**Product:** three-axis liquid autosampler with a sample rack

**Who needs it**
- Makers of spectrometers, who sell it with their instruments so that a batch runs unattended.
- 200 a year.

**What it must do**
- Hold at least 45 samples in 15 mL conical tubes (17 × 118 mm) and 7 standards in 50 mL skirted tubes (30 × 115 mm).
- Leave at most a tenth of a full vessel undrawn.
- Go from any vessel to any other, or to the rinse, in 5 s, dips included.
- Wash the probe's outside as high as any sample wets it.
- Keep metal out of contact with the sample (trace analysis in dilute acid).
- Carry 0.1 kg at the probe and 30 N of rack and vessels.
- Let the rack lift out for filling and return only the right way round.
- Run two full racks a day, 250 days a year, for five years.

**Fits to**
- Sample line: 1.6 mm tubing, 1/4-28 fittings.
- Customer's rinse pump: 24 V, 0.3 A, hoses of 4 mm bore. Spill waste hose: 10 mm bore.
- Supply: 24 V, 60 W, 5.5 × 2.1 mm plug. Commands: RS-232, nine-pin.

**Size and place**
- At most 480 wide, 300 deep and 650 mm high in any position, without plugs and outside hoses.
- At most 6.5 kg with empty vessels.
- Stands loose on a bench. With the rack out, a 5 N push at the top of its moving head must not tip it.
- Indoors, 10 to 35 °C, acid drips. A 100 mL spill must not reach drives or electronics.

**Safety**
- Nothing drops when power fails.
- A trapped hand feels at most 75 N, and the drives stop.
- No sharp edges where hands reach.

**Cost**
- Build cost €900.
- At most €5,000 of tooling in all.

## Design

**Sixty vessels in 300 mm of depth**

The vessels set the plan. Thirteen 15 mL tubes at 24 mm pitch in four rows, with eight 50 mL tubes in front, give a rack of 374 × 158 mm. With a rinse cup at its left end, the probe has to cover 320 mm sideways and 117 mm front to rear; I give it 130.

Moving the rack is the first idea, and the bench space kills it. Sideways it sweeps 374 + 320 = 694 mm against 480. Front to rear it sweeps 158 + 117 = 275 mm, which leaves 25 mm for everything else. So the rack stands still. A portal over it would need a second guide along the front, where the user lifts the rack out. I choose a tower that travels behind the rack and carries an arm over it. The front stays open, and only one guide is needed.

The price is an overhung load. Tower and head weigh about 1.7 kg, some 50 mm behind the rail: 17 N × 0.05 m = 0.85 N m. One ball block on a 15 mm profile rail takes that; catalogues rate an MGN15H near 70 N m in roll. Round rods would need spaced pairs of bearings and careful alignment. A milled 6061 beam, 400 mm long, supports the rail along its whole length.

The tower also wants to tip the machine backwards. With the rack out, about 45 N acts near 140 mm from the front. Rear feet at 150 mm would let 45 × 10 / 516 = 0.9 N at the raised head tip it. I run the floor plate on under the tower's track and put the rear feet at 230 mm: 45 × 90 / 516 = 7.8 N.

**Down into a tube, and no fall**

The tip works between 93 and 238 mm above the bench. At the bottom it stops about 15 mm above the inside floor of a 50 mL tube and 18 mm above that of a 15 mL tube, leaving roughly 3.6 and 1.2 mL. Raised, it clears the rims by 45 mm. That is a 145 mm stroke.

The head, arm, holder and payload weigh about 0.75 kg, or 7.4 N. On a belt with a 20-tooth pulley they would turn the motor with 7.4 × 6.4 = 47 mN m when power fails, against a detent torque of about 8, so I would need a brake. A screw of 2 mm lead holds, but 150 mm/s would take 4,500 rpm. A 12 mm lead needs 750 rpm, but without friction the weight would turn it with 7.4 × 12 / 2π = 14 mN m. I count on nut friction and detent to hold it, which has to be tested; if it slips, Z needs a brake.

Weight and acceleration come to 8.5 N. I double that to 17 N for the bushes. The 0.20 N m stepper gives about 34 N at speed and, at 55% screw efficiency, 0.20 × 2π / 0.012 × 0.55 = 57.6 N at standstill.

The screw hangs from a fixed bearing at the top. Its lower bearing can float 1 mm either way, so length errors don't load the motor. The nut floats sideways in a crosshead, which lifts two 10 mm aluminium tubes through four polymer bushes. The tubes stand 28 mm apart, and nominal play is 0.06 mm. With the probe at the front, 173 mm away, that lets the tip swing 0.06 / 28 × 173 = 0.4 mm either way. A 5 N push at the head's top, 230 mm above the guide, stresses the tubes by 1,150 / 149 = 8 MPa.

The tubes are 246 mm long, so the lowered head stops 27 mm above the tower's cap. Tubes 24 mm shorter would bring it within 3 mm, a finger trap. A finger needs 25 mm (ISO 13854); the other 2 are for lost steps, which can let the head down onto its rubber buffer.

X and Y use 2 mm pitch belts, 40 mm a turn. X has a 0.30 N m stepper: 47 N peak and 30 N at speed, while accelerating 1.8 kg at 1.5 m/s² takes 2.7 N plus drag. Y has 0.10 N m, about 15 N, for a holder of 0.15 kg with its payload. Servos would add encoders and cost for forces I don't need. Steppers with light barriers at home suit the €900.

The arm is a 20 × 40 mm aluminium tube. Rods, slider and belt run inside it, and the holder reaches them through a 5.5 mm slot.

**A sample that never meets steel**

A bare PTFE line is too limp to aim. The probe is therefore a 4 mm carbon-fibre tube, with the 1.6 mm PTFE line running loose through its 2 mm bore. Coated steel would keep metal out of the sample only until the first scratch. A turned PTFE tip seals the end. The line continues over the head to a PEEK union behind the tower.

Every dip takes the full stroke, so no level sensor is needed. A full 15 mL tube stands at 168 mm, and the probe raises that by 5.4 mm, wetting 80.4 mm. The rinse cup is flow-through: fresh liquid rises in a 10 mm well and spills over a pipe at 193.2 mm, just above the rims, which washes 100.2 mm. A pipe 18 mm shorter would leave only 1.8 mm in hand, and vessels filled above their mark would defeat it.

**Acid above, electronics below**

An aluminium tray would corrode at the first scratch in its coat, and a moulded one needs a tool. I rout the deck from 10 mm polypropylene, as a tray whose floor falls 1 in 120 to a drain at the rear left corner. Every fastening passes through a boss or lug as high as the brim. With the drain blocked, the tray holds about 160 mL before it spills to the left, beyond the tower's track. Over 15 K the 286 mm between the pillars grows by 0.64 mm, and 5 mm holes round M4 threads allow 1 mm. A 2 mm lip overhangs the rear slot through which the carriage leaves the base.

Two tapered pins, off centre, guide the rack in from 7 mm aside. Turned round, the rack doesn't fit them.

**Parts for 200 a year**

One mould would take most of the €5,000, so nothing is moulded to order. Panels, brackets and rack plates are laser-cut 5052, with an inside bend radius equal to the sheet's thickness. The bearing plate, guide block and crosshead are milled 6061, with related bores made in one set-up. The slider and the probe holder are milled acetal. The head cover, the one awkward hollow shape, is printed in PA12. Rail, screw, belts, bushes, motors and fittings are bought.

**Wires that follow the tower**

A 24-core flat cable rolls in a trough at 19 mm radius and leaves through the rear slot in a groove on the carriage. A Z coil can stand at 1.13 A. Three cores share it, 0.38 A each against 0.5 A. A 3 mm round cable climbs inside one lift tube to the head. The main board lies at the front right, with a 2 A fuse and a separately fused pump output.

**Building and servicing it**

The base is built on its floor plate: board, trough, motor, idler, belt, rail, rear panel. Tower and head are assembled and tested as one module. Its carriage then goes in through the rear slot onto the ball block, and two notches in the panel admit a straight driver to the rear screws. Belt clamp, flat cable, shell and deck follow. The module comes off the same way.

**Against the brief**

- Vessels: met, 52 and 8.
- Undrawn rest: met by calculation, about 8% and 7%.
- Time: met by calculation. The longest trip is 1.07 + 2.23 + 1.07 = 4.4 s.
- Washing: met by calculation, 100.2 mm against 80.4 mm. Even a tube filled to its rim wets only 99.5 mm.
- Metal-free sample: met; only plastics and carbon fibre touch it. The fibre's resin has to be tested in acid.
- 0.1 kg at the probe: met on drive force. 30 N on the deck: to be tested.
- Rack removable, one way round: met, but the rinse cup must first be lifted out with its hoses, with the probe moved aside.
- Five years, about 300,000 moves: to be tested, the flat cable first.
- Connections: met, with a 1/4-28 union for 1.6 mm tubing, 4 mm barbs, a 10 mm nozzle, a 5.5 × 2.1 mm jack, nine-pin RS-232 and 24 V for the pump, fused at 0.5 A. Supply: to be measured; the inlet fuse is rated at 2 A, or 48 W.
- Size: met, about 431 × 270 × 605 mm with the tubing loop at full height.
- Mass: met by estimate, under 6 kg with empty vessels.
- Tipping: about 8 N, to be tested.
- Spill: 160 mL held by calculation; to be tested. The rear slot has no seal, only the lip.
- Acid drips at 10 to 35 °C: open. The deck suits both, but the rack has coated 5052 plates and uncoated 6061 posts. They need an acid-proof material or coat before release.
- Power failure: to be tested.
- Trapped hand: 57.6 + 7.4 = 65 N by calculation. Above 64% screw efficiency it would pass 75 N, so I have to measure that and cut the Z current to suit. The drivers' stall outputs stop all axes; to be tested. The head stays at least 25 mm above the tower's cap.
- Edges: sheet parts are broken or tumbled where hands reach. The arm's slot gets a 0.3 mm chamfer before coating, since powder alone would leave its edges sharp; to be checked on first parts.
- Cost: not costed; the parts list has to be priced against the €900 first. Steppers, bought guides, cut sheet and the printed cover serve it, and no part needs a mould.

There are no encoders, so steps lost without a stall show only at the next homing. In the rinse well the probe has 3 mm of room, of which a tilted cup can take 1, and play in the lift and arm some more. The corners need checking on each machine.

design.py (build123d, millimetres) builds the pieces and their assembly, and ends with product, the parts list, where each made piece names the folder of its shop programs. Its other words: bodies: what moves as one, the first standing still; joins: how the copies of a body hold; joints: a tree, each at 0 in the pose drawn; couples: gears, screws, belts and cables; cables: drawn only; order: each copy with the way it comes from, and how far; show: about six seconds of the product at work; in_place: wound, tied or threaded where it sits; carries: the load of its use; yearly: how many are made in a year; spec: the ratings, loads, sizes and flows of such a product; aside: pushed off its place meanwhile; drives: what moves each axis; tools: tool points with their payload; unit: two parts of one bought reducer or screw. Part 1 of 3:

FILE: design.py
"""Three-axis liquid autosampler: a tower travels behind a fixed rack, lifts a head, and slides a probe along an arm."""

import math

from build123d import *


UP, DOWN, LEFT, RIGHT, FRONT, BACK = (0, 0, 1), (0, 0, -1), (-1, 0, 0), (1, 0, 0), (0, -1, 0), (0, 1, 0)
SIDES = (-1, 1)
PITCH = {2: 0.4, 2.5: 0.45, 3: 0.5, 4: 0.7, 5: 0.8, 6.35: 0.907, 8: 1}
CLEAR = {2: 2.2, 2.5: 2.7, 3: 3.4, 4: 4.5}
LEAD_IN, PRESS, RUN_OUT = 0.4, 0.02, 0.5
SHEET, THIN, PLATE = 2, 1, 3
EDGE_BREAK = 0.3  # chamfer on the cut edges that a hand meets: on the arm's slot, and on sheet too long for the tumbler, where it isn't drawn
CLINCH_HOLE = {3: 4.2, 4: 5.4}

# Axes
X_TRAVEL, Y_TRAVEL, Z_TRAVEL = 320, 130, 145
X_POSE, Y_POSE, Z_POSE = 80, 36, 15  # how far each axis stands from its home
SPEED, RAMP = 150, 0.1  # mm a second, and the seconds to reach it

# Base
BASE_L, BASE_D, FOOT_H, DECK_Z, DECK_T = 410, 180, 5, 77, 10
WALL_TOP = DECK_Z - DECK_T
SEAM_Y, SEAM_GAP = 158, 0.5
FLANGE, FLANGE_HOLE, FLANGE_CLEAR, TOP_FLANGE = 18, 11, 5, 24
CHASSIS_Z, CHASSIS_INSET = FOOT_H + SHEET, 4.5
FLOOR_Z = CHASSIS_Z + PLATE
APRON_X, APRON_Y = 36, 242  # the floor runs on under the tower's track
FOOT_D, FOOT_WEB, FOOT_IN, FOOT_RIM = 14, 3, 28, 12
FEET = [(x, y) for inset, y in ((FOOT_IN, FOOT_IN), (APRON_X + FOOT_RIM, APRON_Y - FOOT_RIM)) for x in (inset, BASE_L - inset)]
CASE_SCREW_X, END_SCREW_Y = (FOOT_IN, 110, BASE_L - 110, BASE_L - FOOT_IN), 100
SHELL_SCREWS = [(x, FLANGE_HOLE) for x in CASE_SCREW_X] + [(x, END_SCREW_Y) for x in (FLANGE_HOLE, BASE_L - FLANGE_HOLE)]
PANEL_SCREWS = [(x, BASE_D - FLANGE_HOLE) for x in CASE_SCREW_X]
DECK_SCREW_X, DECK_NUT_Y, DECK_LUG = (95.5, 335.5), 164, 7
PILLARS, PILLAR_D, DECK_BOSS = [(80, 53), (366, 53)], 10, 10
DRIP_LIP = 2
DRIVER_WAY = 10  # notches in the rear panel's top flange
EAR, EAR_R, EAR_ROOT = (-6, 186), 8, 168
GUTTER_W, GUTTER_RUN, GUTTER_DEPTH, SPILLWAY_DEPTH = 6, (4, 28), 7.5, 3  # depths under the brim, at the ear
TRAY_FALL = 1 / 120  # of tray and gutter, diagonally toward the ear
NOZZLE_D, NOZZLE_BORE, NOZZLE_RIDGE, NOZZLE_CONE, NOZZLE_L = 10, 7, 11, 6, 16  # for a waste hose of 10 mm bore
NOZZLE_FLANGE, NOZZLE_FLANGE_T, NOZZLE_PILOT = 14, 2, 2
SWITCH_AT, SERIAL_AT, JACKS_AT = (30, 54), (30, 28), [(60, 54), (60, 28)]  # y and z in the right wall
SERIAL_SCREWS, SERIAL_SHELL, SERIAL_CUT = 25, (19.3, 10.7), (20, 11.4)  # DE-9 socket, IEC 60807-3: screws, rear shell, opening

# Rack
RACK_X, RACK_Y, RACK_L, RACK_D, RACK_KEY, RACK_R = 4, 11, 374, 158, 28, 3
TRAY_DEPTH, TRAY_PLAY = 4, 1
RACK_PAD = 6  # level pads in the tray, under the rack's feet
PIN_D, PIN_TIP, PIN_H, PIN_BAND, PIN_SKIRT, PIN_PLAY, PIN_SLOT = 16, 2, 18, 3, 3, 0.4, 19  # locate the rack
POST_D, POST_L = 8, 28
POSTS = [(30, 26), (13, 80), (71.5, 162), (368, 26), (368, 90), (368, 162)]
RACK_Z = DECK_Z - TRAY_DEPTH + 2.2  # it stands on its six screw heads
TIER = POST_L + SHEET
FIRST_X = 59.5
TUBE_D, TUBE_L, TUBE_PITCH, TUBE_ROWS = 17, 118, 24, (72, 98, 124, 150)  # 15 mL conical tubes
BOTTLE_D, BOTTLE_L, BOTTLE_PITCH, BOTTLE_ROW = 30, 115, 41, 33  # 50 mL conical tubes
TUBE_CONE, BOTTLE_CONE, VESSEL_TIP, VESSEL_NECK = 22, 16, 5, 12  # full, both have their level at z = 168
TUBE_SEAT = 6.5  # centres a tube by its cone
TUBE_SINK = TUBE_CONE * (TUBE_SEAT - VESSEL_TIP) / (TUBE_D - VESSEL_TIP)
TUBES = [(FIRST_X + TUBE_PITCH * i, y) for y in TUBE_ROWS for i in range(13)]
BOTTLES = [(FIRST_X + BOTTLE_PITCH * i, BOTTLE_ROW) for i in range(8)]
CUP, CUP_D, CUP_H, CUP_WALL, CUP_LIP, VESSEL_PLAY = (27.5, 137), 36, 73, 2, 3, 0.8
CUP_SPIGOT, CUP_SPIGOT_H, CUP_FLAT, CUP_LEAD_IN = 20, 4, 7, 1  # keys the cup's foot into the rack's floor
CUP_FLOOR, WELL_FLOOR, WELL_D, WELL_PIPE, WELL_SEAT, WELL_TOP, WELL_GRIP = 25, 3, 10, 13, 8, 116, 0.1
PORT_Z, PORT_SIZE, PORT_THREAD, DRAIN_D, DRAIN_R, BARB_WAY = (5.5, 15), 5, 5.5, 4, 10, 10  # rinse inlet and drain
VESSEL_HOLES = [(TUBES, TUBE_D + VESSEL_PLAY), (BOTTLES, BOTTLE_D + VESSEL_PLAY)]
PORT_DEPTH = (CUP_D / 2 - WELL_D / 2 + 1, CUP_D / 2 - DRAIN_R + 1)

# Drive parts that the axes share
PULLEY_D, PULLEY_TEETH, PULLEY_SCREW, BELT_PITCH, BELT_W, BELT_T = 12.22, 20, 7.5, 2, 6, 0.6  # GT2
BELT_BACK, TOOTH_W, TOOTH_DEPTH = PULLEY_D / 2 + BELT_T, 1.2, 0.8
PER_TURN = PULLEY_TEETH * BELT_PITCH
IDLER_D, IDLER_W, IDLER_FLANGE, IDLER_HUB, IDLER_PLAY, AXLE_D, AXLE_L = 15, 8, 0.8, 8.6, 0.2, 3, 14
SCREW_BEARING = (6, 8.2, 13, 5)  # 686: bore, inner ring, outside, width
SCREW_SEAT, FLOAT_SEAT, SCREW_SHOULDER = SCREW_BEARING[2] - PRESS / 2, SCREW_BEARING[2] + PRESS, 11  # the fixed ring is pressed in; the floating one slides
ROD_D, BUSH_D, BUSH_L, BUSH_FLANGE, BUSH_BORE = 10, 12, 12, 15, 10.1  # pressed in, the bore closes to 10.06
SHAFT_D, SHAFT_FLAT, PILOT_D = 5, 2, 22
X_MOTOR, Z_MOTOR, Y_MOTOR = (42.3, 31, 40, 22), (42.3, 31, 26, 16), (35.2, 26, 28, 22)  # NEMA 17 and 14: frame, hole square, length, shaft
MOTOR_SOCKET = 5
SENSOR_HOLES, SENSOR_FOOT, SENSOR_H = 13, 2, 9
BOARD_T = 1.6

# Tower, about the lead screw's axis
TOWER_W, TOWER_FRONT, TOWER_SEAM, TOWER_BACK, TOWER_TOP = 60, -40, -19, 28, 286
INNER_BACK, INNER_HALF = TOWER_BACK - SHEET, TOWER_W / 2 - SHEET
COVER_HALF, COVER_TUCK, COVER_TAB = INNER_HALF - 0.5, 8, 12
LIFT_X, LIFT_Y, LIFT_BORE = 14, -23, 7
TOWER_BOTTOM, TONGUE_Z, TONGUE_T, SLOT_PLAY = 15, 41, 8, 1.5
TONGUE_TOP = TONGUE_Z + TONGUE_T
TONGUE_SIDE_SCREWS, TONGUE_BACK_SCREW, TONGUE_PLAY = (-5, 6), 8, 0.2
DOWEL_D, DOWEL_L, DOWEL_Y = 4, 8, -13  # spring pins that square the channel to the tongue and the guide block to the channel
COUPLING_D, COUPLING_L, COUPLING_BORE, COUPLING_SCREWS = 16, 18, 6, (3, 15)
COUPLING_Z = TONGUE_Z + Z_MOTOR[3] - COUPLING_BORE
STEP_Z, STEP_T, STEP_W, STEP_SCREW = 70, 8, 18, 5  # bearing plate
GUIDE_Z, GUIDE_STEP, GUIDE_HALF, GUIDE_WEB, GUIDE_BAR, GUIDE_FLANGE = 241, 254, 23, 11, 10, 4.5
GUIDE_SCREW_X, GUIDE_SCREW_Z, GUIDE_LEDGE = 17, (262, 279), -6.5
GUIDE_SCREWS = [(s * GUIDE_SCREW_X, z) for s in SIDES for z in GUIDE_SCREW_Z]
DOWELS = [
    ((0, TOWER_BACK, TONGUE_Z + TONGUE_T / 2), BACK), *[((s * TOWER_W / 2, DOWEL_Y, TONGUE_Z + TONGUE_T / 2), (s, 0, 0)) for s in SIDES],
    *[((s * GUIDE_SCREW_X, TOWER_BACK, sum(GUIDE_SCREW_Z) / 2), BACK) for s in SIDES],
]
CAP_SCREWS = [(0, -27), (0, 18)]
NIP, RETAINER_W, RETAINER_SCREWS = 0.1, 22, [(s * 7, -s * 7) for s in SIDES]  # the fixed bearing stands NIP out of its seat, so that the retainer clamps it
END_PLAY = 1  # room either way for the lead screw's lower end, in its bearing's seat and in the coupling
FIXED_Z, FLOAT_Z = GUIDE_STEP - NIP, STEP_Z + STEP_T - END_PLAY - SCREW_BEARING[3]  # undersides of the lead screw's bearings
SCREW_TOP, END_THREAD = FIXED_Z + SCREW_BEARING[3] - RUN_OUT, 12  # the screw ends inside its upper ring
SCREW_D, SCREW_LEAD, NUT_D, NUT_FLANGE, NUT_SCREW, NUT_SHOULDER, NUT_FLOAT = 10, 12, 16, 4, 12.5, 4, 0.5
CROSS_T, CROSS_FRONT, CROSS_BACK, CROSS_SOCKET, BUMPER_H = 12, -34, 12, 10, 2.5
CROSS_Z = GUIDE_Z - BUMPER_H - 0.5 - CROSS_T - Z_POSE
Z_FLAG_SCREWS, Z_SENSOR_Z, KEY_HOLE = (10, 17), 265, 4.5
TOWER_BOARD, TOWER_BOARD_Z, TOWER_BOARD_HOLES, TOWER_STANDOFF = (54, 34), 176, [(-19, 19), (19, 19)], 6
TOWER_SOCKETS = {"head": -17, "motor": -5, "flat": 16, "sensor": 2}
CLIP_Z, CLIP_H = 154, 7.4
OUTLET_X, OUTLET_Z, OUTLET_PORT, OUTLET_HALF, OUTLET_DEPTH, OUTLET_THREAD = -9, 228, (8, 5), 11, 8, 6.35  # 1/4-28 flat-bottom ports
SLACK_Z, SLACK_R = 135, 15  # loop of the sample tubing behind the tower

# X axis
RAIL_Y, RAIL_L, RAIL_W, RAIL_H, RAIL_PITCH, RAIL_GROOVE = 150, 382, 15, 10, 40, 7  # MGN15 profile rail
RUNNER_L, RUNNER_BODY, RUNNER_W, RUNNER_Z, RUNNER_H, RUNNER_HOLES = 58.8, 43.4, 32, 4, 16, 25  # MGN15H ball block
BEAM_L, BEAM_W, BEAM_H, BEAM_SHOULDER, RUNNER_SEAT = 400, 20, 18, 2, 1
RAIL_Z = FLOOR_Z + BEAM_H - BEAM_SHOULDER
RAIL_SCREWS = [BASE_L / 2 + RAIL_PITCH * (i - 4.5) for i in range(10)]
BEAM_SCREWS = [x + RAIL_PITCH / 2 for x in RAIL_SCREWS[::2]]
X_BUFFER_X, X_BUFFER_D, X_BUFFER_H = (9, BASE_L - 9), 8, 14
CARRIAGE_X, NECK, NOSE, NOSE_TIP = 12.5, (-17.5, 32.5), (-3, 28), 18  # its middle lies right of the tower's; its tip clears pulley and idler
X_BELT_Y, X_PULLEY_X, X_BELT_SPAN, X_MOTOR_Y = 79, 26, 360, 64
X_BELT_Z = TONGUE_Z - BELT_BACK
X_IDLER_X, X_IDLER_Y = X_PULLEY_X + X_BELT_SPAN, X_BELT_Y - IDLER_HUB / 2
MOTOR_FOOT_SCREWS, IDLER_FOOT_SCREWS = [(s * 10, 14) for s in SIDES], [(-23, 13), (-3, 13)]
X_CLAMP, X_CLAMP_L, X_CLAMP_T, X_CLAMP_SCREW, X_TEETH = 20, 16, 4, 6.5, 3
AXLE_HOLE = 3.1
X_FLAG_Y, X_FLAG_SCREW, X_BLADE, X_SENSOR = 98, 5, (18, 29), (64, 92)
FLAT_Y, FLAT_X, FLAT_W, FLAT_T, FLAT_CLAMP_SCREW = 118, TOWER_SOCKETS["flat"], 14, 0.3, 10
FLAT_CORES, FLAT_PITCH = 24, 0.5  # flat cable (FFC) for Hirose FH12 sockets, 0.5 A a core and contact
FLAT_GROOVE, FLAT_DIP_Y, FLAT_RISE_Y = 1, -59, -30  # takes the flat cable through the rear slot and under the tower's cover
TROUGH_X, TROUGH_W, TROUGH_H, TROUGH_CLAMP_X, CARRIAGE_CLAMP_X = (20, 215), 36, 8, 205, 2
LEAD_HOLE, LEAD_HOLE_D = (-14, -34), 10
MAIN_BOARD, MAIN_BOARD_AT, MAIN_STANDOFF = (150, 56), (175, 10), 8
MAIN_BOARD_HOLES = [(x, y) for x in (5, 75, 145) for y in (14, 51)]
MAIN_SOCKETS = {"motor": (22, 50), "sensor": (36, 50), "flat": (56, 56), "power": (134, 38), "pump": (134, 27), "serial": (134, 7)}
POWER_PITCH, POWER_WIRE = 3.96, 1.8  # JST VH plug of the supply, and its AWG 20 wires

# Head, about the point between the lift tubes at the arm's height
HEAD_W, HEAD_FRONT, HEAD_BACK, HEAD_BOTTOM, HEAD_TOP, HEAD_WALL, HEAD_R = 62, -19, 48, -23, 32, 2, 3
COLLAR, COLLAR_L, COLLAR_PLAY, MARK_AT, MARK_D = 5, 8, 0.6, (11, 15), 16
BLOCK_HALF, BLOCK_BACK = HEAD_W / 2 - HEAD_WALL - 0.4, HEAD_BACK - HEAD_WALL - 0.4
BLOCK_FLOOR, BLOCK_TOP, BLOCK_BOSS, HEAD_SOCKET, MOTOR_FACE, MOTOR_WALL = -18.5, 20, -25, 13, 2, 4
COVER_BOSS, COVER_SCREW = (-23, -12.8), (-1, 14)
TUBE_EYE, EYE_D, EYE_HOLE = (2, HEAD_BACK + 4, 22), 10, 5
ARM_Z, ARM_X, ARM_W, ARM_H, ARM_WALL, ARM_L, ARM_ROOT = 469, 14, 20, 40, 2, 194, -9  # the lowered head leaves a finger's room over the tower's cap
ARM_TIP = ARM_ROOT - ARM_L
SLOT_Z, SLOT_W, SLOT_FROM, SLOT_L, END_CAP_T = 3, 5.5, 13, 162, 4
PLUG_W, PLUG_H, SPIGOT_L, SPIGOT_FACE = ARM_W - 2 * ARM_WALL - 0.4, ARM_H - 2 * ARM_WALL - 0.4, 20, ARM_X + ARM_W / 2 - ARM_WALL
IDLER_BLOCK_FROM, IDLER_BLOCK_L, CAP_SPIGOT = 1.5, 16, 0.7
Y_ROD_D, Y_ROD_Z, Y_ROD_IN = 5, 13, (7, 10)
ARM_SCREW_Y, WEB_X = ARM_ROOT - 4.5, -4
Y_PULLEY_Y, Y_BELT_SPAN, Y_CLAMP_W, Y_TEETH = 26, 220, 9, 5
Y_SENSOR_Y, Y_SENSOR_HOLE_Y = ARM_ROOT - 9, 1
SLIDER_L, SLIDER_W, SLIDER_H, SLIDER_WEB = 24, 15, 35, -3.6
SLIDER_BORES, HOLDER_SCREW, Y_FLAG_T = (5.1, 5.05), 9, 1.5
HEAD_BOARD, HEAD_BOARD_AT, HEAD_BOARD_HOLES, SPACER_H = (27, 50), (0, -7), [(21, 20), (21, 44)], 2
HEAD_SOCKETS = {"head": 9.5, "sensor": 25.5, "motor": 39.5}

# Probe
PROBE_X, HOLDER_D, HOLDER_H, THUMB_Z, THUMB_BOSS = -19, 12, 28, 7, (9, 3.5, 3)  # from the arm's axis
HOLDER_FOOT, FOOT_L, FOOT_HALF, TAB_HALF = (-ARM_W / 2 - 3.5, -ARM_W / 2 - 0.5), 22, 4, 2.1
PROBE_D, PROBE_L, TIP_Z = 4, 311, 223
TUBING_D, TUBING_BORE, PROBE_BORE, FITTING_H, FITTING_LIP = 1.6, 1, 2, 7, 2
TIP_NOSE, TIP_END, TIP_BORE, TIP_PLUG, TIP_SEAT, TIP_GRIP, TIP_LEAD_IN = 3, 2.4, 1.5, 4, 3, 0.05, 0.3  # plug that seals the liner into the probe's end
SLEEVE_D, SLEEVE_WALL, SLEEVE_L = 6, 0.8, 116
SLEEVE_TOP, SLEEVE_SEAT, SLEEVE_SCREW_Z = 3, 6.1, -0.5
PROBE_HOME_Y = 160

SCREW_Y = 226
TOWER_X = CUP[0] + X_POSE - ARM_X - PROBE_X
PROBE_Y = PROBE_HOME_Y - Y_POSE
LIFT_L = ARM_Z + HEAD_BOTTOM + HEAD_SOCKET - (CROSS_Z + CROSS_T - CROSS_SOCKET)
Y_ROD_L = ARM_L - SPIGOT_L - IDLER_BLOCK_L + sum(Y_ROD_IN)

STAND, HANG = (Align.CENTER, Align.CENTER, Align.MIN), (Align.CENTER, Align.CENTER, Align.MAX)
CUT = Mode.SUBTRACT


# Features


def facing(spot, out, x=None):
    """A place at spot whose z looks along out."""
    return Location(Plane(spot, x_dir=x, z_dir=out))


def block(x0, x1, y0, y1, z0, z1, mode=Mode.ADD):
    with Locations((min(x0, x1), min(y0, y1), min(z0, z1))):
        Box(abs(x1 - x0), abs(y1 - y0), abs(z1 - z0), align=Align.MIN, mode=mode)


def disc(d, z0, z1, mode=Mode.ADD):
    with Locations((0, 0, z0)):
        Cylinder(d / 2, z1 - z0, align=STAND, mode=mode)


def pad(plane, u0, u1, v0, v1, depth, r=0, mode=Mode.ADD):
    """A rectangle with corners of radius r, extruded from a plane."""
    with BuildSketch(plane) as sketch:
        with Locations(((u0 + u1) / 2, (v0 + v1) / 2)):
            RectangleRounded(u1 - u0, v1 - v0, r) if r else Rectangle(u1 - u0, v1 - v0)
    extrude(sketch.sketch, depth, dir=plane.z_dir, mode=mode)


def profile(plane, corners, depth, r=0, mode=Mode.ADD):
    """A polygon extruded from a plane; its corners have radius r, or their own as a third number."""
    with BuildSketch(plane) as sketch:
        Polygon(*[c[:2] for c in corners], align=None)
        for u, v, radius in [(*c, r)[:3] for c in corners]:
            if radius:
                fillet(sketch.vertices().sort_by_distance((u, v, 0))[0], radius)
    extrude(sketch.sketch, depth, dir=plane.z_dir, mode=mode)


def turned(outline):
    """An outline of (radius, z), revolved about z."""
    with BuildSketch(Plane.XZ) as sketch:
        Polygon(*outline, align=None)
    revolve(sketch.sketch, Axis.Z)


def slots(plane, spots, length, width, depth, angle=0, mode=CUT):
    with BuildSketch(plane) as sketch:
        with Locations(*spots):
            SlotOverall(length, width, rotation=angle)
    extrude(sketch.sketch, depth, dir=plane.z_dir, mode=mode)


def flatted(plane, d, flat, depth, mode=Mode.ADD):
    """A circle with a flat at that distance toward +u, extruded from a plane."""
    with BuildSketch(plane) as sketch:
        Circle(d / 2)
        with Locations((flat + d / 2, 0)):
            Rectangle(d, d, mode=CUT)
    extrude(sketch.sketch, depth, dir=plane.z_dir, mode=mode)


def bore(spots, out, d, depth, lead=0):
    """Holes into the face that looks along out, with a 45 degree lead-in."""
    with Locations(*[facing(spot, out) for spot in spots]):
        Cylinder(d / 2, depth, align=HANG, mode=CUT)
        if lead:
            Cone(d / 2, d / 2 + lead, lead, align=HANG, mode=CUT)


def drilled(spots, out, d, depth):
    """Blind holes that end in the drill's point."""
    bore(spots, out, d, depth)
    with Locations(*[facing(spot, out) * Pos(0, 0, -depth) for spot in spots]):
        Cone(0, d / 2, d / 2 / math.tan(math.radians(59)), align=HANG, mode=CUT)


def tapped(spots, out, size, depth):
    """Blind threads: the core hole runs three pitches on."""
    bore(spots, out, size, depth)
    drilled(spots, out, size - PITCH[size], depth + 3 * PITCH[size])


def countersunk(spots, out, size, depth):
    """Clearance holes for ISO 10642 heads."""
    bore(spots, out, CLEAR[size], depth, (2.24 * size - CLEAR[size]) / 2)


def flange(spot, along, leg, length, reach, t, mitre=(False, False)):
    """A square bend of inside radius t and its leg. spot: the outside corner where the bend begins; the wall rises from it along along x leg."""
    plane = Plane(spot, x_dir=leg, z_dir=along)
    profile(plane, [(0, 0, 2 * t), (reach, 0), (reach, t), (t, t, t), (t, 2 * t + 1), (0, 2 * t + 1)], length)
    flat = Plane(spot, x_dir=leg, z_dir=plane.y_dir)
    for cut, end, way in zip(mitre, (0, -length), (-1, 1)):
        if cut:
            profile(flat, [(2 * t, end), (reach, end), (reach, end + way * (reach - 2 * t))], t, mode=CUT)


def channel(plane, u0, u1, web, tips, t, length):
    """A folded U of inside radius t: its web lies at v = web and its legs end at v = tips."""
    inner = web + math.copysign(t, tips - web)
    profile(plane, [(u0, tips), (u0, web, 2 * t), (u1, web, 2 * t), (u1, tips), (u1 - t, tips), (u1 - t, inner, t), (u0 + t, inner, t), (u0 + t, tips)], length)


def at_z(spots, z):
    return [(x, y, z) for x, y in spots]


def square(side):
    return [(a * side / 2, b * side / 2) for a in SIDES for b in SIDES]


def along_x(x):
    """A plane at x with (u, v) = (y, z)."""
    return Plane.YZ.offset(x)


def along_y(y):
    """A plane at y with (u, v) = (x, z); it extrudes toward the front."""
    return Plane.XZ.offset(-y)


def level(z):
    return Plane.XY.offset(z)


# Base


def make_chassis():
    """Floor plate; every part of the base is screwed to it"""
    x0, x1, y0, y1, a0, a1 = CHASSIS_INSET, BASE_L - CHASSIS_INSET, CHASSIS_INSET, BASE_D - CHASSIS_INSET, APRON_X, BASE_L - APRON_X
    sensor = [(X_SENSOR[0] + s * SENSOR_HOLES / 2, X_SENSOR[1]) for s in SIDES]
    trough = [(x, FLAT_Y + s * FLAT_CLAMP_SCREW) for x in (TROUGH_X[0] + 10, TROUGH_CLAMP_X) for s in SIDES]
    with BuildPart() as part:
        profile(level(0), [(x0, y0), (x1, y0), (x1, y1), (a1, y1), (a1, APRON_Y, FOOT_RIM), (a0, APRON_Y, FOOT_RIM), (a0, y1), (x0, y1)], PLATE, 3)
        bore(at_z(FEET + SHELL_SCREWS, PLATE), UP, CLINCH_HOLE[4], PLATE)
        bore([(MAIN_BOARD_AT[0] + x, MAIN_BOARD_AT[1] + y, PLATE) for x, y in MAIN_BOARD_HOLES], UP, CLINCH_HOLE[3], PLATE)
        bore(at_z(PILLARS + PANEL_SCREWS, PLATE), UP, CLEAR[4], PLATE)
        countersunk([(x, RAIL_Y, 0) for x in BEAM_SCREWS], DOWN, 3, PLATE)
        countersunk([(X_PULLEY_X + x, X_MOTOR_Y + y, 0) for x, y in MOTOR_FOOT_SCREWS], DOWN, 3, PLATE)
        slots(level(0), [(X_IDLER_X + x, X_IDLER_Y + y) for x, y in IDLER_FOOT_SCREWS], 9, CLEAR[3], PLATE)
        bore(at_z(sensor, PLATE), UP, 2, PLATE)
        bore(at_z(trough, PLATE), UP, 3, PLATE)
    return part.part


def make_base_shell():
    """Front and both ends in one strip, with flanges that reach under the chassis."""
    height, start = WALL_TOP - FOOT_H, 2 * SHEET + 0.5
    with BuildPart() as part:
        channel(level(2 * SHEET), 0, BASE_L, 0, SEAM_Y, SHEET, height - 2 * SHEET)
        flange((start, 0, 0), RIGHT, BACK, BASE_L - 2 * start, FLANGE, SHEET, (True, True))
        flange((0, SEAM_Y, 0), FRONT, RIGHT, SEAM_Y - start, FLANGE, SHEET, (False, True))
        flange((BASE_L, start, 0), BACK, LEFT, SEAM_Y - start, FLANGE, SHEET, (True, False))
        bore(at_z(SHELL_SCREWS, SHEET), UP, FLANGE_CLEAR, SHEET)
        # Openings for the rocker switch, the DE-9 socket, the supply's jack and the pump's socket
        wall = along_x(BASE_L - SHEET)
        for (y, z), w, h in ((SWITCH_AT, 19.2, 12.9), (SERIAL_AT, *SERIAL_CUT)):
            pad(wall, y - w / 2, y + w / 2, z - FOOT_H - h / 2, z - FOOT_H + h / 2, SHEET, mode=CUT)
        slots(wall, [(SERIAL_AT[0], SERIAL_AT[1] - FOOT_H)], SERIAL_SCREWS + CLEAR[3], CLEAR[3], SHEET)
        bore([(BASE_L, y, z - FOOT_H) for y, z in JACKS_AT], RIGHT, 8.2, SHEET)
    return part.part


def make_socket_plate():
    """Nut plate behind the serial socket; its notch slips over the wired socket"""
    half, (wide, high) = SERIAL_SCREWS / 2 + 4, SERIAL_CUT
    with BuildPart() as part:
        profile(level(0), [(-half, -10), (half, -10), (half, 4), (wide / 2, 4), (wide / 2, -high / 2), (-wide / 2, -high / 2), (-wide / 2, 4), (-half, 4)], PLATE, 1.5)
        bore([(s * SERIAL_SCREWS / 2, 0, PLATE) for s in SIDES], UP, 3, PLATE)
    return part.part


def make_rear_panel():
    """Rear wall with the slot for the carriage's tongue; it stands on the chassis, and its wings meet the shell at the upright seams."""
    height, floor, bend, start, tips = WALL_TOP - FOOT_H, FLOOR_Z - FOOT_H, 2 * SHEET, 20, SEAM_Y + SEAM_GAP
    home, over = TOWER_X - X_POSE, 4.5
    with BuildPart() as part:
        channel(level(0), 0, BASE_L, BASE_D, tips, SHEET, height)
        for z0, z1 in ((0, floor + bend + 0.5), (height - bend - 0.5, height)):
            block(start - SHEET, BASE_L - start + SHEET, BASE_D - SHEET, BASE_D, z0, z1, CUT)
        flange((BASE_L - start, BASE_D, floor), LEFT, FRONT, BASE_L - 2 * start, FLANGE, SHEET)
        flange((start, BASE_D, height), RIGHT, FRONT, BASE_L - 2 * start, TOP_FLANGE, SHEET)
        bore(at_z(PANEL_SCREWS, floor + SHEET), UP, CLINCH_HOLE[4], SHEET)
        bore([(x, DECK_NUT_Y, height) for x in DECK_SCREW_X], UP, CLINCH_HOLE[4], SHEET)
        # Two notches let a straight driver down to the carriage's rear screws, where the tower is fitted
        edge, screw_y = BASE_D - TOP_FLANGE, RAIL_Y + RUNNER_HOLES / 2
        slots(level(height - SHEET), [(TOWER_X + CARRIAGE_X + s * RUNNER_HOLES / 2, edge) for s in SIDES], 2 * (screw_y - edge) + DRIVER_WAY, DRIVER_WAY, SHEET, 90)
        pad(along_y(BASE_D), home + NECK[0] - over, home + X_TRAVEL + NECK[1] + over, TONGUE_Z - SLOT_PLAY - FOOT_H, TONGUE_TOP + RUNNER_SEAT + SLOT_PLAY - FOOT_H, SHEET, 2, CUT)
    return part.part


def rack_outline(more=0):
    """The rack's floor, with cut corners at its left end and a notch round each of the deck's screw lugs."""
    x0, x1, y0, y1, key = RACK_X - more, RACK_X + RACK_L + more, RACK_Y - more, RACK_Y + RACK_D + more, RACK_KEY + 0.6 * more
    lug = DECK_LUG + TRAY_PLAY - more
    notches = [corner for x in reversed(DECK_SCREW_X) for corner in ((x + lug, y1), (x + lug, DECK_NUT_Y - lug), (x - lug, DECK_NUT_Y - lug), (x - lug, y1))]
    return [(x0 + key, y0), (x1, y0), (x1, y1), *notches, (x0 + key, y1), (x0, y1 - key), (x0, y0 + key)]


def tray_floor(x, y):
    """Height of the tray's floor above the deck's underside."""
    return DECK_T - GUTTER_DEPTH + TRAY_FALL * (x - EAR[0] + EAR[1] - y) / math.sqrt(2)


def make_deck():
    """Top of the base: a spill tray whose unbroken floor falls to the drain in the ear, and a drip lip over the rear slot."""
    (ex, ey), (straight, slant), back, r, fall = EAR, GUTTER_RUN, BASE_D + DRIP_LIP, 2 * SHEET, TRAY_FALL / math.sqrt(2)
    ear = [(ex + EAR_R, back), (ex + EAR_R, ey + EAR_R, EAR_R - 1), (ex - EAR_R, ey + EAR_R, EAR_R - 1), (ex - EAR_R, EAR_ROOT + EAR_R - ex), (0, EAR_ROOT)]
    with BuildPart() as part:
        profile(level(0), [(0, 0), (BASE_L, 0), (BASE_L, back), *ear], DECK_T, r)
        fillet(part.faces().sort_by(Axis.Z)[-1].edges(), 1.5)
        # The tray and the gutter from its corner to the ear share one sloping floor
        with BuildPart(mode=CUT):
            profile(level(0), rack_outline(TRAY_PLAY), DECK_T, RACK_R + TRAY_PLAY)
            slots(level(0), [(ex, ey - straight / 2)], straight + GUTTER_W, GUTTER_W, DECK_T, 90, Mode.ADD)
            slots(level(0), [(ex + slant / 2, ey - straight - slant / 2)], math.hypot(slant, slant) + GUTTER_W, GUTTER_W, DECK_T, -45, Mode.ADD)
            split(bisect_by=Plane((ex, ey, tray_floor(ex, ey)), z_dir=(-fall, fall, 1)))
        with Locations(*at_z(POSTS, 0)):
            disc(RACK_PAD, 0, DECK_T - TRAY_DEPTH)
        # Every fastening passes through a boss or lug as high as the brim, with room for the plastic to grow
        with Locations(*at_z(PILLARS, 0)):
            disc(DECK_BOSS, 0, DECK_T)
        bore(at_z(PILLARS + [(x, DECK_NUT_Y) for x in DECK_SCREW_X], DECK_T), UP, FLANGE_CLEAR, DECK_T)
        # Seat of the drain's nozzle. If its hose is blocked, the tray spills from the ear's left side, beyond the tower's track, before it is full
        bore([(ex, ey, DECK_T)], UP, NOZZLE_D, DECK_T)
        block(ex - EAR_R, ex, ey - GUTTER_W / 2, ey + GUTTER_W / 2, DECK_T - SPILLWAY_DEPTH, DECK_T, CUT)
    return part.part


def make_drain_nozzle():
    """Takes the tray's waste hose; it is welded into the ear from below, and its origin is on its flange"""
    r, flange_r, ridge = NOZZLE_D / 2, NOZZLE_FLANGE / 2, NOZZLE_CONE - NOZZLE_L
    with BuildPart() as part:
        turned([
            (0, -NOZZLE_L), (r - 0.5, -NOZZLE_L), (NOZZLE_RIDGE / 2, ridge), (r, ridge), (r, -NOZZLE_FLANGE_T), (flange_r, -NOZZLE_FLANGE_T), (flange_r, 0),
            (r, 0), (r, NOZZLE_PILOT - LEAD_IN), (r - LEAD_IN, NOZZLE_PILOT), (0, NOZZLE_PILOT),
        ])
        bore([(0, 0, NOZZLE_PILOT)], UP, NOZZLE_BORE, NOZZLE_PILOT + NOZZLE_L)
    return part.part


def spacer_post(d, length):
    with BuildPart() as part:
        disc(d, 0, length)
        chamfer(part.edges().filter_by(GeomType.CIRCLE), LEAD_IN)
        tapped([(0, 0, length)], UP, 4, 9)
        tapped([(0, 0, 0)], DOWN, 4, 9)
    return part.part


def make_deck_pillar():
    """Carries the deck and a rack pin"""
    return spacer_post(PILLAR_D, WALL_TOP - FLOOR_Z)


def make_rack_pin():
    """Leads the rack into its place, one way round only; it holds the deck down, and its skirt covers the deck's boss"""
    r, skirt = PIN_D / 2, DECK_BOSS / 2 + 0.5
    with BuildPart() as part:
        turned([(0, 0), (skirt, 0), (skirt, -PIN_SKIRT), (r, -PIN_SKIRT), (r, PIN_BAND), (PIN_TIP / 2, PIN_H), (0, PIN_H)])
        tapped([(0, 0, 0)], DOWN, 4, 10)
    return part.part


# Rack


def make_rack_post():
    return spacer_post(POST_D, POST_L)


def rack_plate(outline, holes):
    with BuildPart() as part:
        profile(level(0), outline, SHEET, RACK_R)
        with BuildSketch():
            for spots, d in [(POSTS, CLEAR[4])] + holes:
                with Locations(*spots):
                    Circle(d / 2)
        extrude(amount=SHEET, mode=CUT)
    return part.part


def make_rack_floor():
    """A hole and a slot take the rack pins, small holes centre the tubes' cones, and a hole with a flat takes the rinse cup's spigot"""
    plate = rack_plate(rack_outline(), [(TUBES, TUBE_SEAT), (PILLARS[1:], PIN_D + PIN_PLAY)])
    with BuildPart() as part:
        add(plate)
        slots(level(0), PILLARS[:1], PIN_SLOT, PIN_D + PIN_PLAY, SHEET)
        flatted(Plane((*CUP, 0)), CUP_SPIGOT + PIN_PLAY, CUP_FLAT + PIN_PLAY / 2, SHEET, CUT)
    return part.part


def make_rack_shelf():
    """Middle plate; it stops short of the rinse cup."""
    x0, x1, y0, y1, x, y = RACK_X, RACK_X + RACK_L, RACK_Y, RACK_Y + RACK_D, CUP[0] + CUP_D / 2 + 1, CUP[1] - CUP_D / 2 - 1
    return rack_plate([(x0, y0), (x1, y0), (x1, y1), (x, y1), (x, y), (x0, y)], VESSEL_HOLES)


def make_rack_top():
    x0, x1, y0, y1, (x, y), half = RACK_X, RACK_X + RACK_L, RACK_Y, RACK_Y + RACK_D, CUP, BARB_WAY / 2
    way_out = [(x0, y + half), (x, y + half), (x, y - half), (x0, y - half)]  # the rinse cup lifts out with its barbs and hoses
    return rack_plate([(x0, y0), (x1, y0), (x1, y1), (x0, y1), *way_out], VESSEL_HOLES + [([CUP], CUP_D + VESSEL_PLAY)])


def make_rinse_cup():
    """Flow-through rinse: fresh liquid rises in the middle well, spills over its pipe into the cup, and leaves by the drain."""
    r, wall, lip = CUP_D / 2, CUP_WALL, CUP_H - CUP_LIP
    with BuildPart() as part:
        turned([(0, 0), (r - 1, 0), (r, 1), (r, lip), (r + wall, lip), (r + wall, CUP_H), (r - wall + 1, CUP_H), (r - wall, CUP_H - 1), (r - wall, CUP_FLOOR), (0, CUP_FLOOR)])
        # The spigot holds the foot against the hoses' pull, and its flat keeps the ports facing left, away from the tower
        flatted(level(-CUP_SPIGOT_H), CUP_SPIGOT, CUP_FLAT, CUP_SPIGOT_H)
        chamfer(part.faces().sort_by(Axis.Z)[0].edges(), CUP_LEAD_IN)
        # Seat of the pipe, well, both ports, and the drain's way down
        bore([(0, 0, CUP_FLOOR)], UP, WELL_PIPE - WELL_GRIP, WELL_SEAT, LEAD_IN)
        bore([(0, 0, CUP_FLOOR)], UP, WELL_D, CUP_FLOOR - WELL_FLOOR)
        for z, depth in zip(PORT_Z, PORT_DEPTH):
            bore([(-r, 0, z)], LEFT, PORT_SIZE, PORT_THREAD)
            drilled([(-r, 0, z)], LEFT, PORT_SIZE - PITCH[PORT_SIZE], depth)
        drilled([(-DRAIN_R, 0, CUP_FLOOR)], UP, DRAIN_D, CUP_FLOOR - PORT_Z[1])
    return part.part


def make_rinse_pipe():
    """Clear pipe whose top sets the rinse's level, just above the vessels' rims"""
    return make_tube(WELL_PIPE, WELL_D, WELL_TOP - CUP_FLOOR + WELL_SEAT)


def make_vessel(d, length, cone, skirt=False):
    r, wall, collar = d / 2, 0.8, length - VESSEL_NECK
    foot = [(r - wall, cone - 1), (r - wall, 0), (r, 0)] if skirt else [(r, cone)]
    neck = [(r, collar), (r + 1, collar), (r + 1, collar + 1), (r, collar + 1)] + [corner for z in (collar + 5, collar + 8.5) for corner in ((r, z - 1), (r + 0.7, z), (r, z + 1))]
    with BuildPart() as part:
        turned([(0, 0), (VESSEL_TIP / 2, 0), *foot, *neck, (r, length), (r - wall, length), (r - wall, cone), (2, 1), (0, 1)])
    return part.part


# X axis


def make_rail_beam():
    """Carries the X rail over its whole length, against a shoulder; x runs from its left end"""
    x0, seat = (BASE_L - BEAM_L) / 2, BEAM_H / 2 - BEAM_SHOULDER
    with BuildPart() as part:
        block(0, BEAM_L, -BEAM_W / 2, BEAM_W / 2, -BEAM_H / 2, BEAM_H / 2)
        block(0, BEAM_L, -BEAM_W / 2, RAIL_W / 2, seat, BEAM_H / 2, CUT)
        tapped([(x - x0, 0, seat) for x in (*RAIL_SCREWS, *X_BUFFER_X)], UP, 3, 8)
        tapped([(x - x0, 0, -BEAM_H / 2) for x in BEAM_SCREWS], DOWN, 3, 8)
    return part.part


def make_motor_bracket():
    """Angle for the X motor"""
    frame, holes, _, _ = X_MOTOR
    half, z = math.floor(frame / 2), X_BELT_Z - FLOOR_Z
    with BuildPart() as part:
        profile(along_y(SHEET), [(-half, 2 * SHEET), (half, 2 * SHEET), (half, z + half, 3), (-half, z + half, 3)], SHEET)
        flange((-half, 0, 0), RIGHT, BACK, 2 * half, 21, SHEET)
        bore([(0, 0, z)], FRONT, PILOT_D + 0.3, SHEET)
        bore([(x, 0, z + v) for x, v in square(holes)], FRONT, CLEAR[3], SHEET)
        bore(at_z(MOTOR_FOOT_SCREWS, SHEET), UP, CLINCH_HOLE[3], SHEET)
    return part.part


def make_idler_bracket():
    """Angle for the X idler; slots in the chassis let it tension the belt"""
    half, toe, z = 9, IDLER_FOOT_SCREWS[0][0] - 8, X_BELT_Z - FLOOR_Z
    with BuildPart() as part:
        profile(along_y(0), [(toe, 2 * SHEET), (half, 2 * SHEET), (half, z + 7, 3), (2 - half, z + 7, 3), (2 - half, z - 3, 3), (toe, 12, 3)], SHEET)
        flange((toe, -SHEET, 0), RIGHT, BACK, half - toe, 22, SHEET)
        bore([(0, 0, z)], BACK, AXLE_HOLE, SHEET)
        bore(at_z(IDLER_FOOT_SCREWS, SHEET), UP, CLINCH_HOLE[3], SHEET)
    return part.part


def make_carriage():
    """Flat plate on the rail's ball block; its tongue is the tower's foot, and its nose goes in through the rear slot"""
    rail, flat, tip, wall = RAIL_Y - SCREW_Y, FLAT_Y - SCREW_Y, X_BELT_Y - X_CLAMP / 2 - SCREW_Y, BASE_D + 3 - SCREW_Y
    (x0, x1), (n0, n1), w, root, seat = NECK, NOSE, INNER_HALF - TONGUE_PLAY, rail - RUNNER_W / 2 - 4, RUNNER_W / 2 + 0.05
    t0, t1, waist = CARRIAGE_X - NOSE_TIP / 2, CARRIAGE_X + NOSE_TIP / 2, tip + X_CLAMP - 2
    right = [(t1, tip), (t1, waist), (n1, waist + 6), (n1, root - 6), (x1, root), (x1, wall), (w, wall + 8), (w, INNER_BACK)]
    left = [(-w, INNER_BACK), (-w, wall), (x0, wall), (x0, root), (n0, root), (n0, waist + 6), (t0, waist), (t0, tip)]
    with BuildPart() as part:
        profile(level(0), right + left, TONGUE_T, 3.5)
        # Seat and screws of the ball block
        block(x0, x1, rail - seat, rail + seat, 0, RUNNER_SEAT, CUT)
        screws = [(CARRIAGE_X + x, rail + y, TONGUE_T) for x, y in square(RUNNER_HOLES)]
        bore(screws, UP, CLEAR[3], TONGUE_T)
        bore(screws, UP, 6, 2.5)
        # Z motor: pilot, screws, and a hole for its lead
        bore([(0, 0, 0)], DOWN, PILOT_D + 0.1, TONGUE_T, LEAD_IN)
        bore(at_z(square(Z_MOTOR[1]), TONGUE_T), UP, CLEAR[3], TONGUE_T)
        bore(at_z(square(Z_MOTOR[1]), TONGUE_T), UP, 6, 3.5)
        bore(at_z([LEAD_HOLE], TONGUE_T), UP, LEAD_HOLE_D, TONGUE_T)
        # Way of the flat cable
        pad(level(TONGUE_T - FLAT_GROOVE), FLAT_X - FLAT_W / 2, FLAT_X + FLAT_W / 2, FLAT_DIP_Y, FLAT_RISE_Y, FLAT_GROOVE, 3.5, CUT)
        bore([(CARRIAGE_CLAMP_X, flat + s * FLAT_CLAMP_SCREW, TONGUE_T) for s in SIDES], UP, 3, TONGUE_T)
        # Belt clamp, flag and tower channel
        bore([(CARRIAGE_X, X_BELT_Y - SCREW_Y + s * X_CLAMP_SCREW, TONGUE_T) for s in SIDES], UP, CLEAR[3], TONGUE_T)
        bore([(CARRIAGE_X + s * X_FLAG_SCREW, X_FLAG_Y - SCREW_Y, TONGUE_T) for s in SIDES], UP, 3, TONGUE_T)
        for s, out in zip(SIDES, (LEFT, RIGHT)):
            tapped([(s * w, y, TONGUE_T / 2) for y in TONGUE_SIDE_SCREWS], out, 3, 7)
            tapped([(s * TONGUE_BACK_SCREW, INNER_BACK, TONGUE_T / 2)], BACK, 3, 7)
            drilled([(s * w, DOWEL_Y, TONGUE_T / 2)], out, DOWEL_D, DOWEL_L - SHEET + RUN_OUT)
        drilled([(0, INNER_BACK, TONGUE_T / 2)], BACK, DOWEL_D, DOWEL_L - SHEET + RUN_OUT)
    return part.part


def make_x_belt_clamp():
    """Its grooves take the belt's teeth"""
    half = X_CLAMP_L / 2
    with BuildPart() as part:
        pad(level(-X_CLAMP_T), -half, half, -X_CLAMP / 2, X_CLAMP / 2, X_CLAMP_T, 2)
        block(-half, half, -BELT_W / 2 - 0.5, BELT_W / 2 + 0.5, -BELT_T, 0, CUT)
        slots(level(-BELT_T - TOOTH_DEPTH), [(BELT_PITCH * i, 0) for i in range(-X_TEETH, X_TEETH + 1)], BELT_W + 1, TOOTH_W, TOOTH_DEPTH, 90)
        bore([(0, s * X_CLAMP_SCREW, 0) for s in SIDES], UP, 3, X_CLAMP_T)
    return part.part


def make_x_flag():
    """Its blade hangs beside the carriage and breaks the X light barrier; slots set the home position from above"""
    (x0, x1), y, bottom, half = X_BLADE, X_SENSOR[1] - X_FLAG_Y - THIN / 2, FLOOR_Z + 5 - TONGUE_TOP, 4.5
    with BuildPart() as part:
        profile(along_y(y + THIN), [(x0, -THIN), (x1, -THIN), (x1, bottom, 1), (x0, bottom, 1)], THIN)
        flange((x1, y, THIN), LEFT, BACK, x1 - x0, half - y, THIN)
        profile(level(0), [(x0, -half), (x0, half), (-2 * X_FLAG_SCREW - 1, half, 1), (-2 * X_FLAG_SCREW - 1, -half, 1)], THIN)
        slots(level(0), [(s * X_FLAG_SCREW, 0) for s in SIDES], 6, CLEAR[3], THIN)
    return part.part


def make_cable_trough():
    """The flat cable rolls in it"""
    with BuildPart() as part:
        channel(along_x(TROUGH_X[0]), -TROUGH_W / 2, TROUGH_W / 2, 0, TROUGH_H, THIN, TROUGH_X[1] - TROUGH_X[0])
        bore([(x, s * FLAT_CLAMP_SCREW, THIN) for x in (TROUGH_X[0] + 10, TROUGH_CLAMP_X) for s in SIDES], UP, CLEAR[3], THIN)
    return part.part


def make_cable_clamp():
    """Grips one end of the flat cable's loop"""
    with BuildPart() as part:
        pad(level(0), -5, 5, -FLAT_CLAMP_SCREW - 4.5, FLAT_CLAMP_SCREW + 4.5, 4, 2)
        block(-5, 5, -FLAT_W / 2, FLAT_W / 2, 0, FLAT_T - 0.05, CUT)
        bore([(0, s * FLAT_CLAMP_SCREW, 4) for s in SIDES], UP, CLEAR[3], 4)
    return part.part

# Tower


def make_tower_channel():
    """The tower's back and sides."""
    middle = TONGUE_Z + TONGUE_T / 2
    with BuildPart() as part:
        channel(level(TOWER_BOTTOM), -TOWER_W / 2, TOWER_W / 2, TOWER_BACK, TOWER_SEAM, SHEET, TOWER_TOP - TOWER_BOTTOM)
        bore([(TOWER_W / 2, y, middle) for y in TONGUE_SIDE_SCREWS], RIGHT, CLEAR[3], TOWER_W)
        for spot, out in DOWELS:
            bore([spot], out, DOWEL_D, SHEET)
        # A straight key reaches the coupling, the Z light barrier and, with the head at home, the Z flag
        bore([(TOWER_W / 2, 0, COUPLING_Z + COUPLING_SCREWS[1])], RIGHT, 6, SHEET)
        bore([(TOWER_W / 2, CROSS_BACK + THIN / 2, Z_SENSOR_Z + s * SENSOR_HOLES / 2) for s in SIDES], RIGHT, KEY_HOLE, SHEET)
        bore([(x, TOWER_BACK, CROSS_Z + Z_POSE + CROSS_T / 2) for x in Z_FLAG_SCREWS], BACK, KEY_HOLE, SHEET)
        screws = GUIDE_SCREWS + [(s * TONGUE_BACK_SCREW, middle) for s in SIDES] + [(s * STEP_SCREW, STEP_Z + STEP_T / 2) for s in SIDES]
        bore([(x, TOWER_BACK, z) for x, z in screws], BACK, CLEAR[3], SHEET)
        bore([(x, TOWER_BACK, TOWER_BOARD_Z + z) for x, z in TOWER_BOARD_HOLES] + [(OUTLET_X, TOWER_BACK, OUTLET_Z)], BACK, CLINCH_HOLE[3], SHEET)
    return part.part


def make_tower_cover():
    """The tower's front; it tucks into the channel, and a tab holds its top under the cap."""
    bottom, half = TONGUE_TOP + 0.5, COVER_TAB / 2
    with BuildPart() as part:
        channel(level(bottom), -COVER_HALF, COVER_HALF, TOWER_FRONT, TOWER_SEAM + COVER_TUCK, THIN, TOWER_TOP - bottom)
        block(-half - 1.5, half + 1.5, TOWER_FRONT, TOWER_FRONT + THIN, TOWER_TOP - 2 * THIN - 0.5, TOWER_TOP, CUT)
        flange((half, TOWER_FRONT, TOWER_TOP), LEFT, BACK, COVER_TAB, CAP_SCREWS[0][1] + 5 - TOWER_FRONT, THIN)
        bore(at_z(CAP_SCREWS[:1], TOWER_TOP), UP, CLEAR[3], THIN)
        bore([(s * STEP_SCREW, TOWER_FRONT, STEP_Z + STEP_T / 2) for s in SIDES], FRONT, CLEAR[3], THIN)
    return part.part


def make_tower_cap():
    half, nose = TOWER_W / 2, COVER_HALF - 2
    right = [(nose, TOWER_FRONT + 3, 2), (nose, TOWER_SEAM, 1), (half, TOWER_SEAM, 1), (half, TOWER_BACK, 2 * SHEET)]
    with BuildPart() as part:
        profile(level(0), right + [(-x, y, r) for x, y, r in reversed(right)], PLATE)
        bore([(s * LIFT_X, LIFT_Y, PLATE) for s in SIDES], UP, ROD_D + 1, PLATE)
        countersunk(at_z(CAP_SCREWS, PLATE), UP, 3, PLATE)
    return part.part


def make_bearing_plate():
    """The lead screw's lower bearing floats in its seat, clear of the floor; it also ties the cover to the channel"""
    with BuildPart() as part:
        pad(level(0), -STEP_W / 2, STEP_W / 2, TOWER_FRONT + THIN, INNER_BACK, STEP_T, 2)
        bore([(0, 0, STEP_T)], UP, FLOAT_SEAT, SCREW_BEARING[3] + 2 * END_PLAY, LEAD_IN)
        bore([(0, 0, STEP_T)], UP, SCREW_SHOULDER, STEP_T)
        for y, out in ((TOWER_FRONT + THIN, FRONT), (INNER_BACK, BACK)):
            tapped([(s * STEP_SCREW, y, STEP_T / 2) for s in SIDES], out, 3, 8)
    return part.part


def make_guide_block():
    """Guides both lift tubes, and holds the fixed bearing from which the lead screw hangs"""
    top, step, y0, y1, y2 = TOWER_TOP - GUIDE_Z, GUIDE_STEP - GUIDE_Z, LIFT_Y - GUIDE_BAR, LIFT_Y + GUIDE_BAR, INNER_BACK - GUIDE_FLANGE
    right = [(GUIDE_HALF, y0, 2), (GUIDE_HALF, y1, 2), (GUIDE_WEB, y1, 6), (GUIDE_WEB, y2, 4.5), (GUIDE_HALF, y2, 1), (GUIDE_HALF, INNER_BACK, 1)]
    with BuildPart() as part:
        profile(level(0), right + [(-x, y, r) for x, y, r in reversed(right)], top)
        block(-GUIDE_HALF, GUIDE_HALF, y1, INNER_BACK, 0, step, CUT)
        # The cover's tab and the upper bushes' flanges lie on a ledge under the cap
        block(-GUIDE_HALF, GUIDE_HALF, y0, GUIDE_LEDGE, top - THIN, top, CUT)
        for z, out in ((0, DOWN), (top - THIN, UP)):
            bore([(s * LIFT_X, LIFT_Y, z) for s in SIDES], out, BUSH_D, top, LEAD_IN)
        bore([(0, 0, step)], DOWN, SCREW_SEAT, SCREW_BEARING[3] - NIP, LEAD_IN)
        bore([(0, 0, step)], DOWN, SCREW_SHOULDER, top)
        tapped(at_z(RETAINER_SCREWS, step), DOWN, 3, 8)
        for spot, z in zip(CAP_SCREWS, (top - THIN, top)):
            tapped(at_z([spot], z), UP, 3, 8)
        bore([(x, INNER_BACK, z - GUIDE_Z) for x, z in GUIDE_SCREWS], BACK, 3, GUIDE_FLANGE + 1)
        bore([(x, INNER_BACK, z - GUIDE_Z) for (x, _, z), _ in DOWELS[3:]], BACK, DOWEL_D, GUIDE_FLANGE + 1)
        tapped([(GUIDE_WEB, CROSS_BACK + THIN / 2, Z_SENSOR_Z - GUIDE_Z + s * SENSOR_HOLES / 2) for s in SIDES], RIGHT, 2, 5)
    return part.part


def make_bearing_retainer():
    """Clamps the fixed bearing's outer ring into the guide block"""
    half = RETAINER_W / 2
    with BuildPart() as part:
        pad(level(0), -half, half, -half, half, SHEET, 3)
        bore([(0, 0, SHEET)], UP, SCREW_SHOULDER, SHEET)
        bore(at_z(RETAINER_SCREWS, SHEET), UP, CLEAR[3], SHEET)
    return part.part


def make_crosshead():
    """Joins both lift tubes to the lead nut, which floats sideways on its shoulder screws"""
    half = LIFT_X + 8
    with BuildPart() as part:
        pad(level(0), -half, half, CROSS_FRONT, CROSS_BACK, CROSS_T, 2)
        tubes = [(s * LIFT_X, LIFT_Y, CROSS_T) for s in SIDES]
        bore(tubes, UP, ROD_D, CROSS_SOCKET, LEAD_IN)
        bore(tubes, UP, LIFT_BORE, CROSS_T)
        bore([(0, 0, CROSS_T)], UP, NUT_D + 2 * NUT_FLOAT, CROSS_T, LEAD_IN)
        bore([(s * NUT_SCREW, 0, CROSS_T) for s in SIDES], UP, 3, CROSS_T)
        bore([(s * LIFT_X, CROSS_FRONT, CROSS_T - CROSS_SOCKET / 2) for s in SIDES], FRONT, 4, LIFT_Y - CROSS_FRONT)
        tapped([(x, CROSS_BACK, CROSS_T / 2) for x in Z_FLAG_SCREWS], BACK, 2, 5)
    return part.part


def make_z_flag():
    """Blade that breaks the Z light barrier at the top of the lift"""
    x0, x1, blade, top = Z_FLAG_SCREWS[0] - 3.5, Z_FLAG_SCREWS[1] + 3.5, GUIDE_WEB + 5, Z_SENSOR_Z + 1 - Z_POSE - CROSS_Z
    with BuildPart() as part:
        profile(level(0), [(x0, 0), (x1, 0), (x1, top), (blade, top), (blade, CROSS_T), (x0, CROSS_T)], THIN, 1)
        slots(level(0), [(x, CROSS_T / 2) for x in Z_FLAG_SCREWS], 6, CLEAR[2], THIN, 90)
    return part.part


# Head and arm


def make_head_block():
    """Sits on the lift tubes; carries the Y motor, the Y rods and, on a spigot, the arm"""
    front, wall, nose, seat = HEAD_FRONT + HEAD_WALL + 0.4, MOTOR_FACE + MOTOR_WALL, ARM_ROOT - SPIGOT_L, HEAD_BOTTOM + HEAD_SOCKET
    with BuildPart() as part:
        profile(level(HEAD_BOTTOM), [(-BLOCK_HALF, front, 2), (-3, front, 1), (-3, ARM_ROOT), (BLOCK_HALF, ARM_ROOT), (BLOCK_HALF, BLOCK_BACK, 2), (-BLOCK_HALF, BLOCK_BACK, 2)], BLOCK_FLOOR - HEAD_BOTTOM)
        profile(level(BLOCK_FLOOR), [(MOTOR_FACE, ARM_ROOT), (BLOCK_HALF, ARM_ROOT), (BLOCK_HALF, BLOCK_BACK, 2), (MOTOR_FACE, BLOCK_BACK)], BLOCK_TOP - BLOCK_FLOOR)
        profile(along_x(BLOCK_BOSS), [(ARM_ROOT, HEAD_BOTTOM), (13, HEAD_BOTTOM), (13, BLOCK_FLOOR), (7, BLOCK_FLOOR, 4.5), (7, seat + 2), (ARM_ROOT, seat + 2)], MOTOR_FACE - BLOCK_BOSS)
        block(ARM_X - PLUG_W / 2, SPIGOT_FACE, nose, ARM_ROOT, -PLUG_H / 2, PLUG_H / 2)
        chamfer(part.faces().sort_by(Axis.Y)[0].edges(), LEAD_IN)
        # Room for the pulley, and the belt's way to the arm
        pad(along_x(wall), Y_PULLEY_Y - 18, Y_PULLEY_Y + 17, BLOCK_FLOOR + 1, 17, BLOCK_HALF, 4.5, CUT)
        block(ARM_X + WEB_X, BLOCK_HALF, nose, Y_PULLEY_Y, -8, 8, CUT)
        bore([(MOTOR_FACE, Y_PULLEY_Y, 0)], LEFT, PILOT_D + 0.1, MOTOR_WALL, LEAD_IN)
        bore([(MOTOR_FACE, Y_PULLEY_Y + y, z) for y, z in square(Y_MOTOR[1])], LEFT, CLEAR[3], MOTOR_WALL)
        # Lift tubes; the head cable comes up the left one
        bore([(s * LIFT_X, 0, HEAD_BOTTOM) for s in SIDES], DOWN, ROD_D, HEAD_SOCKET, LEAD_IN)
        bore([(s * LIFT_X, 0, HEAD_BOTTOM) for s in SIDES], DOWN, LIFT_BORE, HEAD_SOCKET + 3)
        bore([(BLOCK_BOSS, 0, seat - 4)], LEFT, 4, -BLOCK_BOSS - LIFT_X)
        bore([(BLOCK_HALF, 0, seat - 4)], RIGHT, 4, BLOCK_HALF - LIFT_X)
        # Y rods, arm, light barrier, board and cover
        bore([(ARM_X, nose, s * Y_ROD_Z) for s in SIDES], FRONT, Y_ROD_D, Y_ROD_IN[1] + RUN_OUT, LEAD_IN)
        bore([(SPIGOT_FACE, nose + 5, s * Y_ROD_Z) for s in SIDES], RIGHT, 3, SPIGOT_FACE - ARM_X)
        tapped([(SPIGOT_FACE, ARM_SCREW_Y, s * Y_ROD_Z) for s in SIDES], RIGHT, 3, 7)
        bore([(ARM_X + WEB_X, Y_SENSOR_Y + s * SENSOR_HOLES / 2, 0) for s in SIDES], RIGHT, 2, PLUG_W / 2 + WEB_X)
        bore([(ARM_X + WEB_X, Y_SENSOR_HOLE_Y, 0)], RIGHT, LIFT_BORE, ARM_X + WEB_X - MOTOR_FACE)
        bore([(HEAD_BOARD_AT[0] + x, HEAD_BOARD_AT[1] + y, BLOCK_TOP) for x, y in HEAD_BOARD_HOLES], UP, 2.5, 6)
        tapped([(BLOCK_HALF, *COVER_SCREW)], RIGHT, 3, 7)
        countersunk(at_z([COVER_BOSS], HEAD_BOTTOM), DOWN, 3, BLOCK_FLOOR - HEAD_BOTTOM)
    return part.part
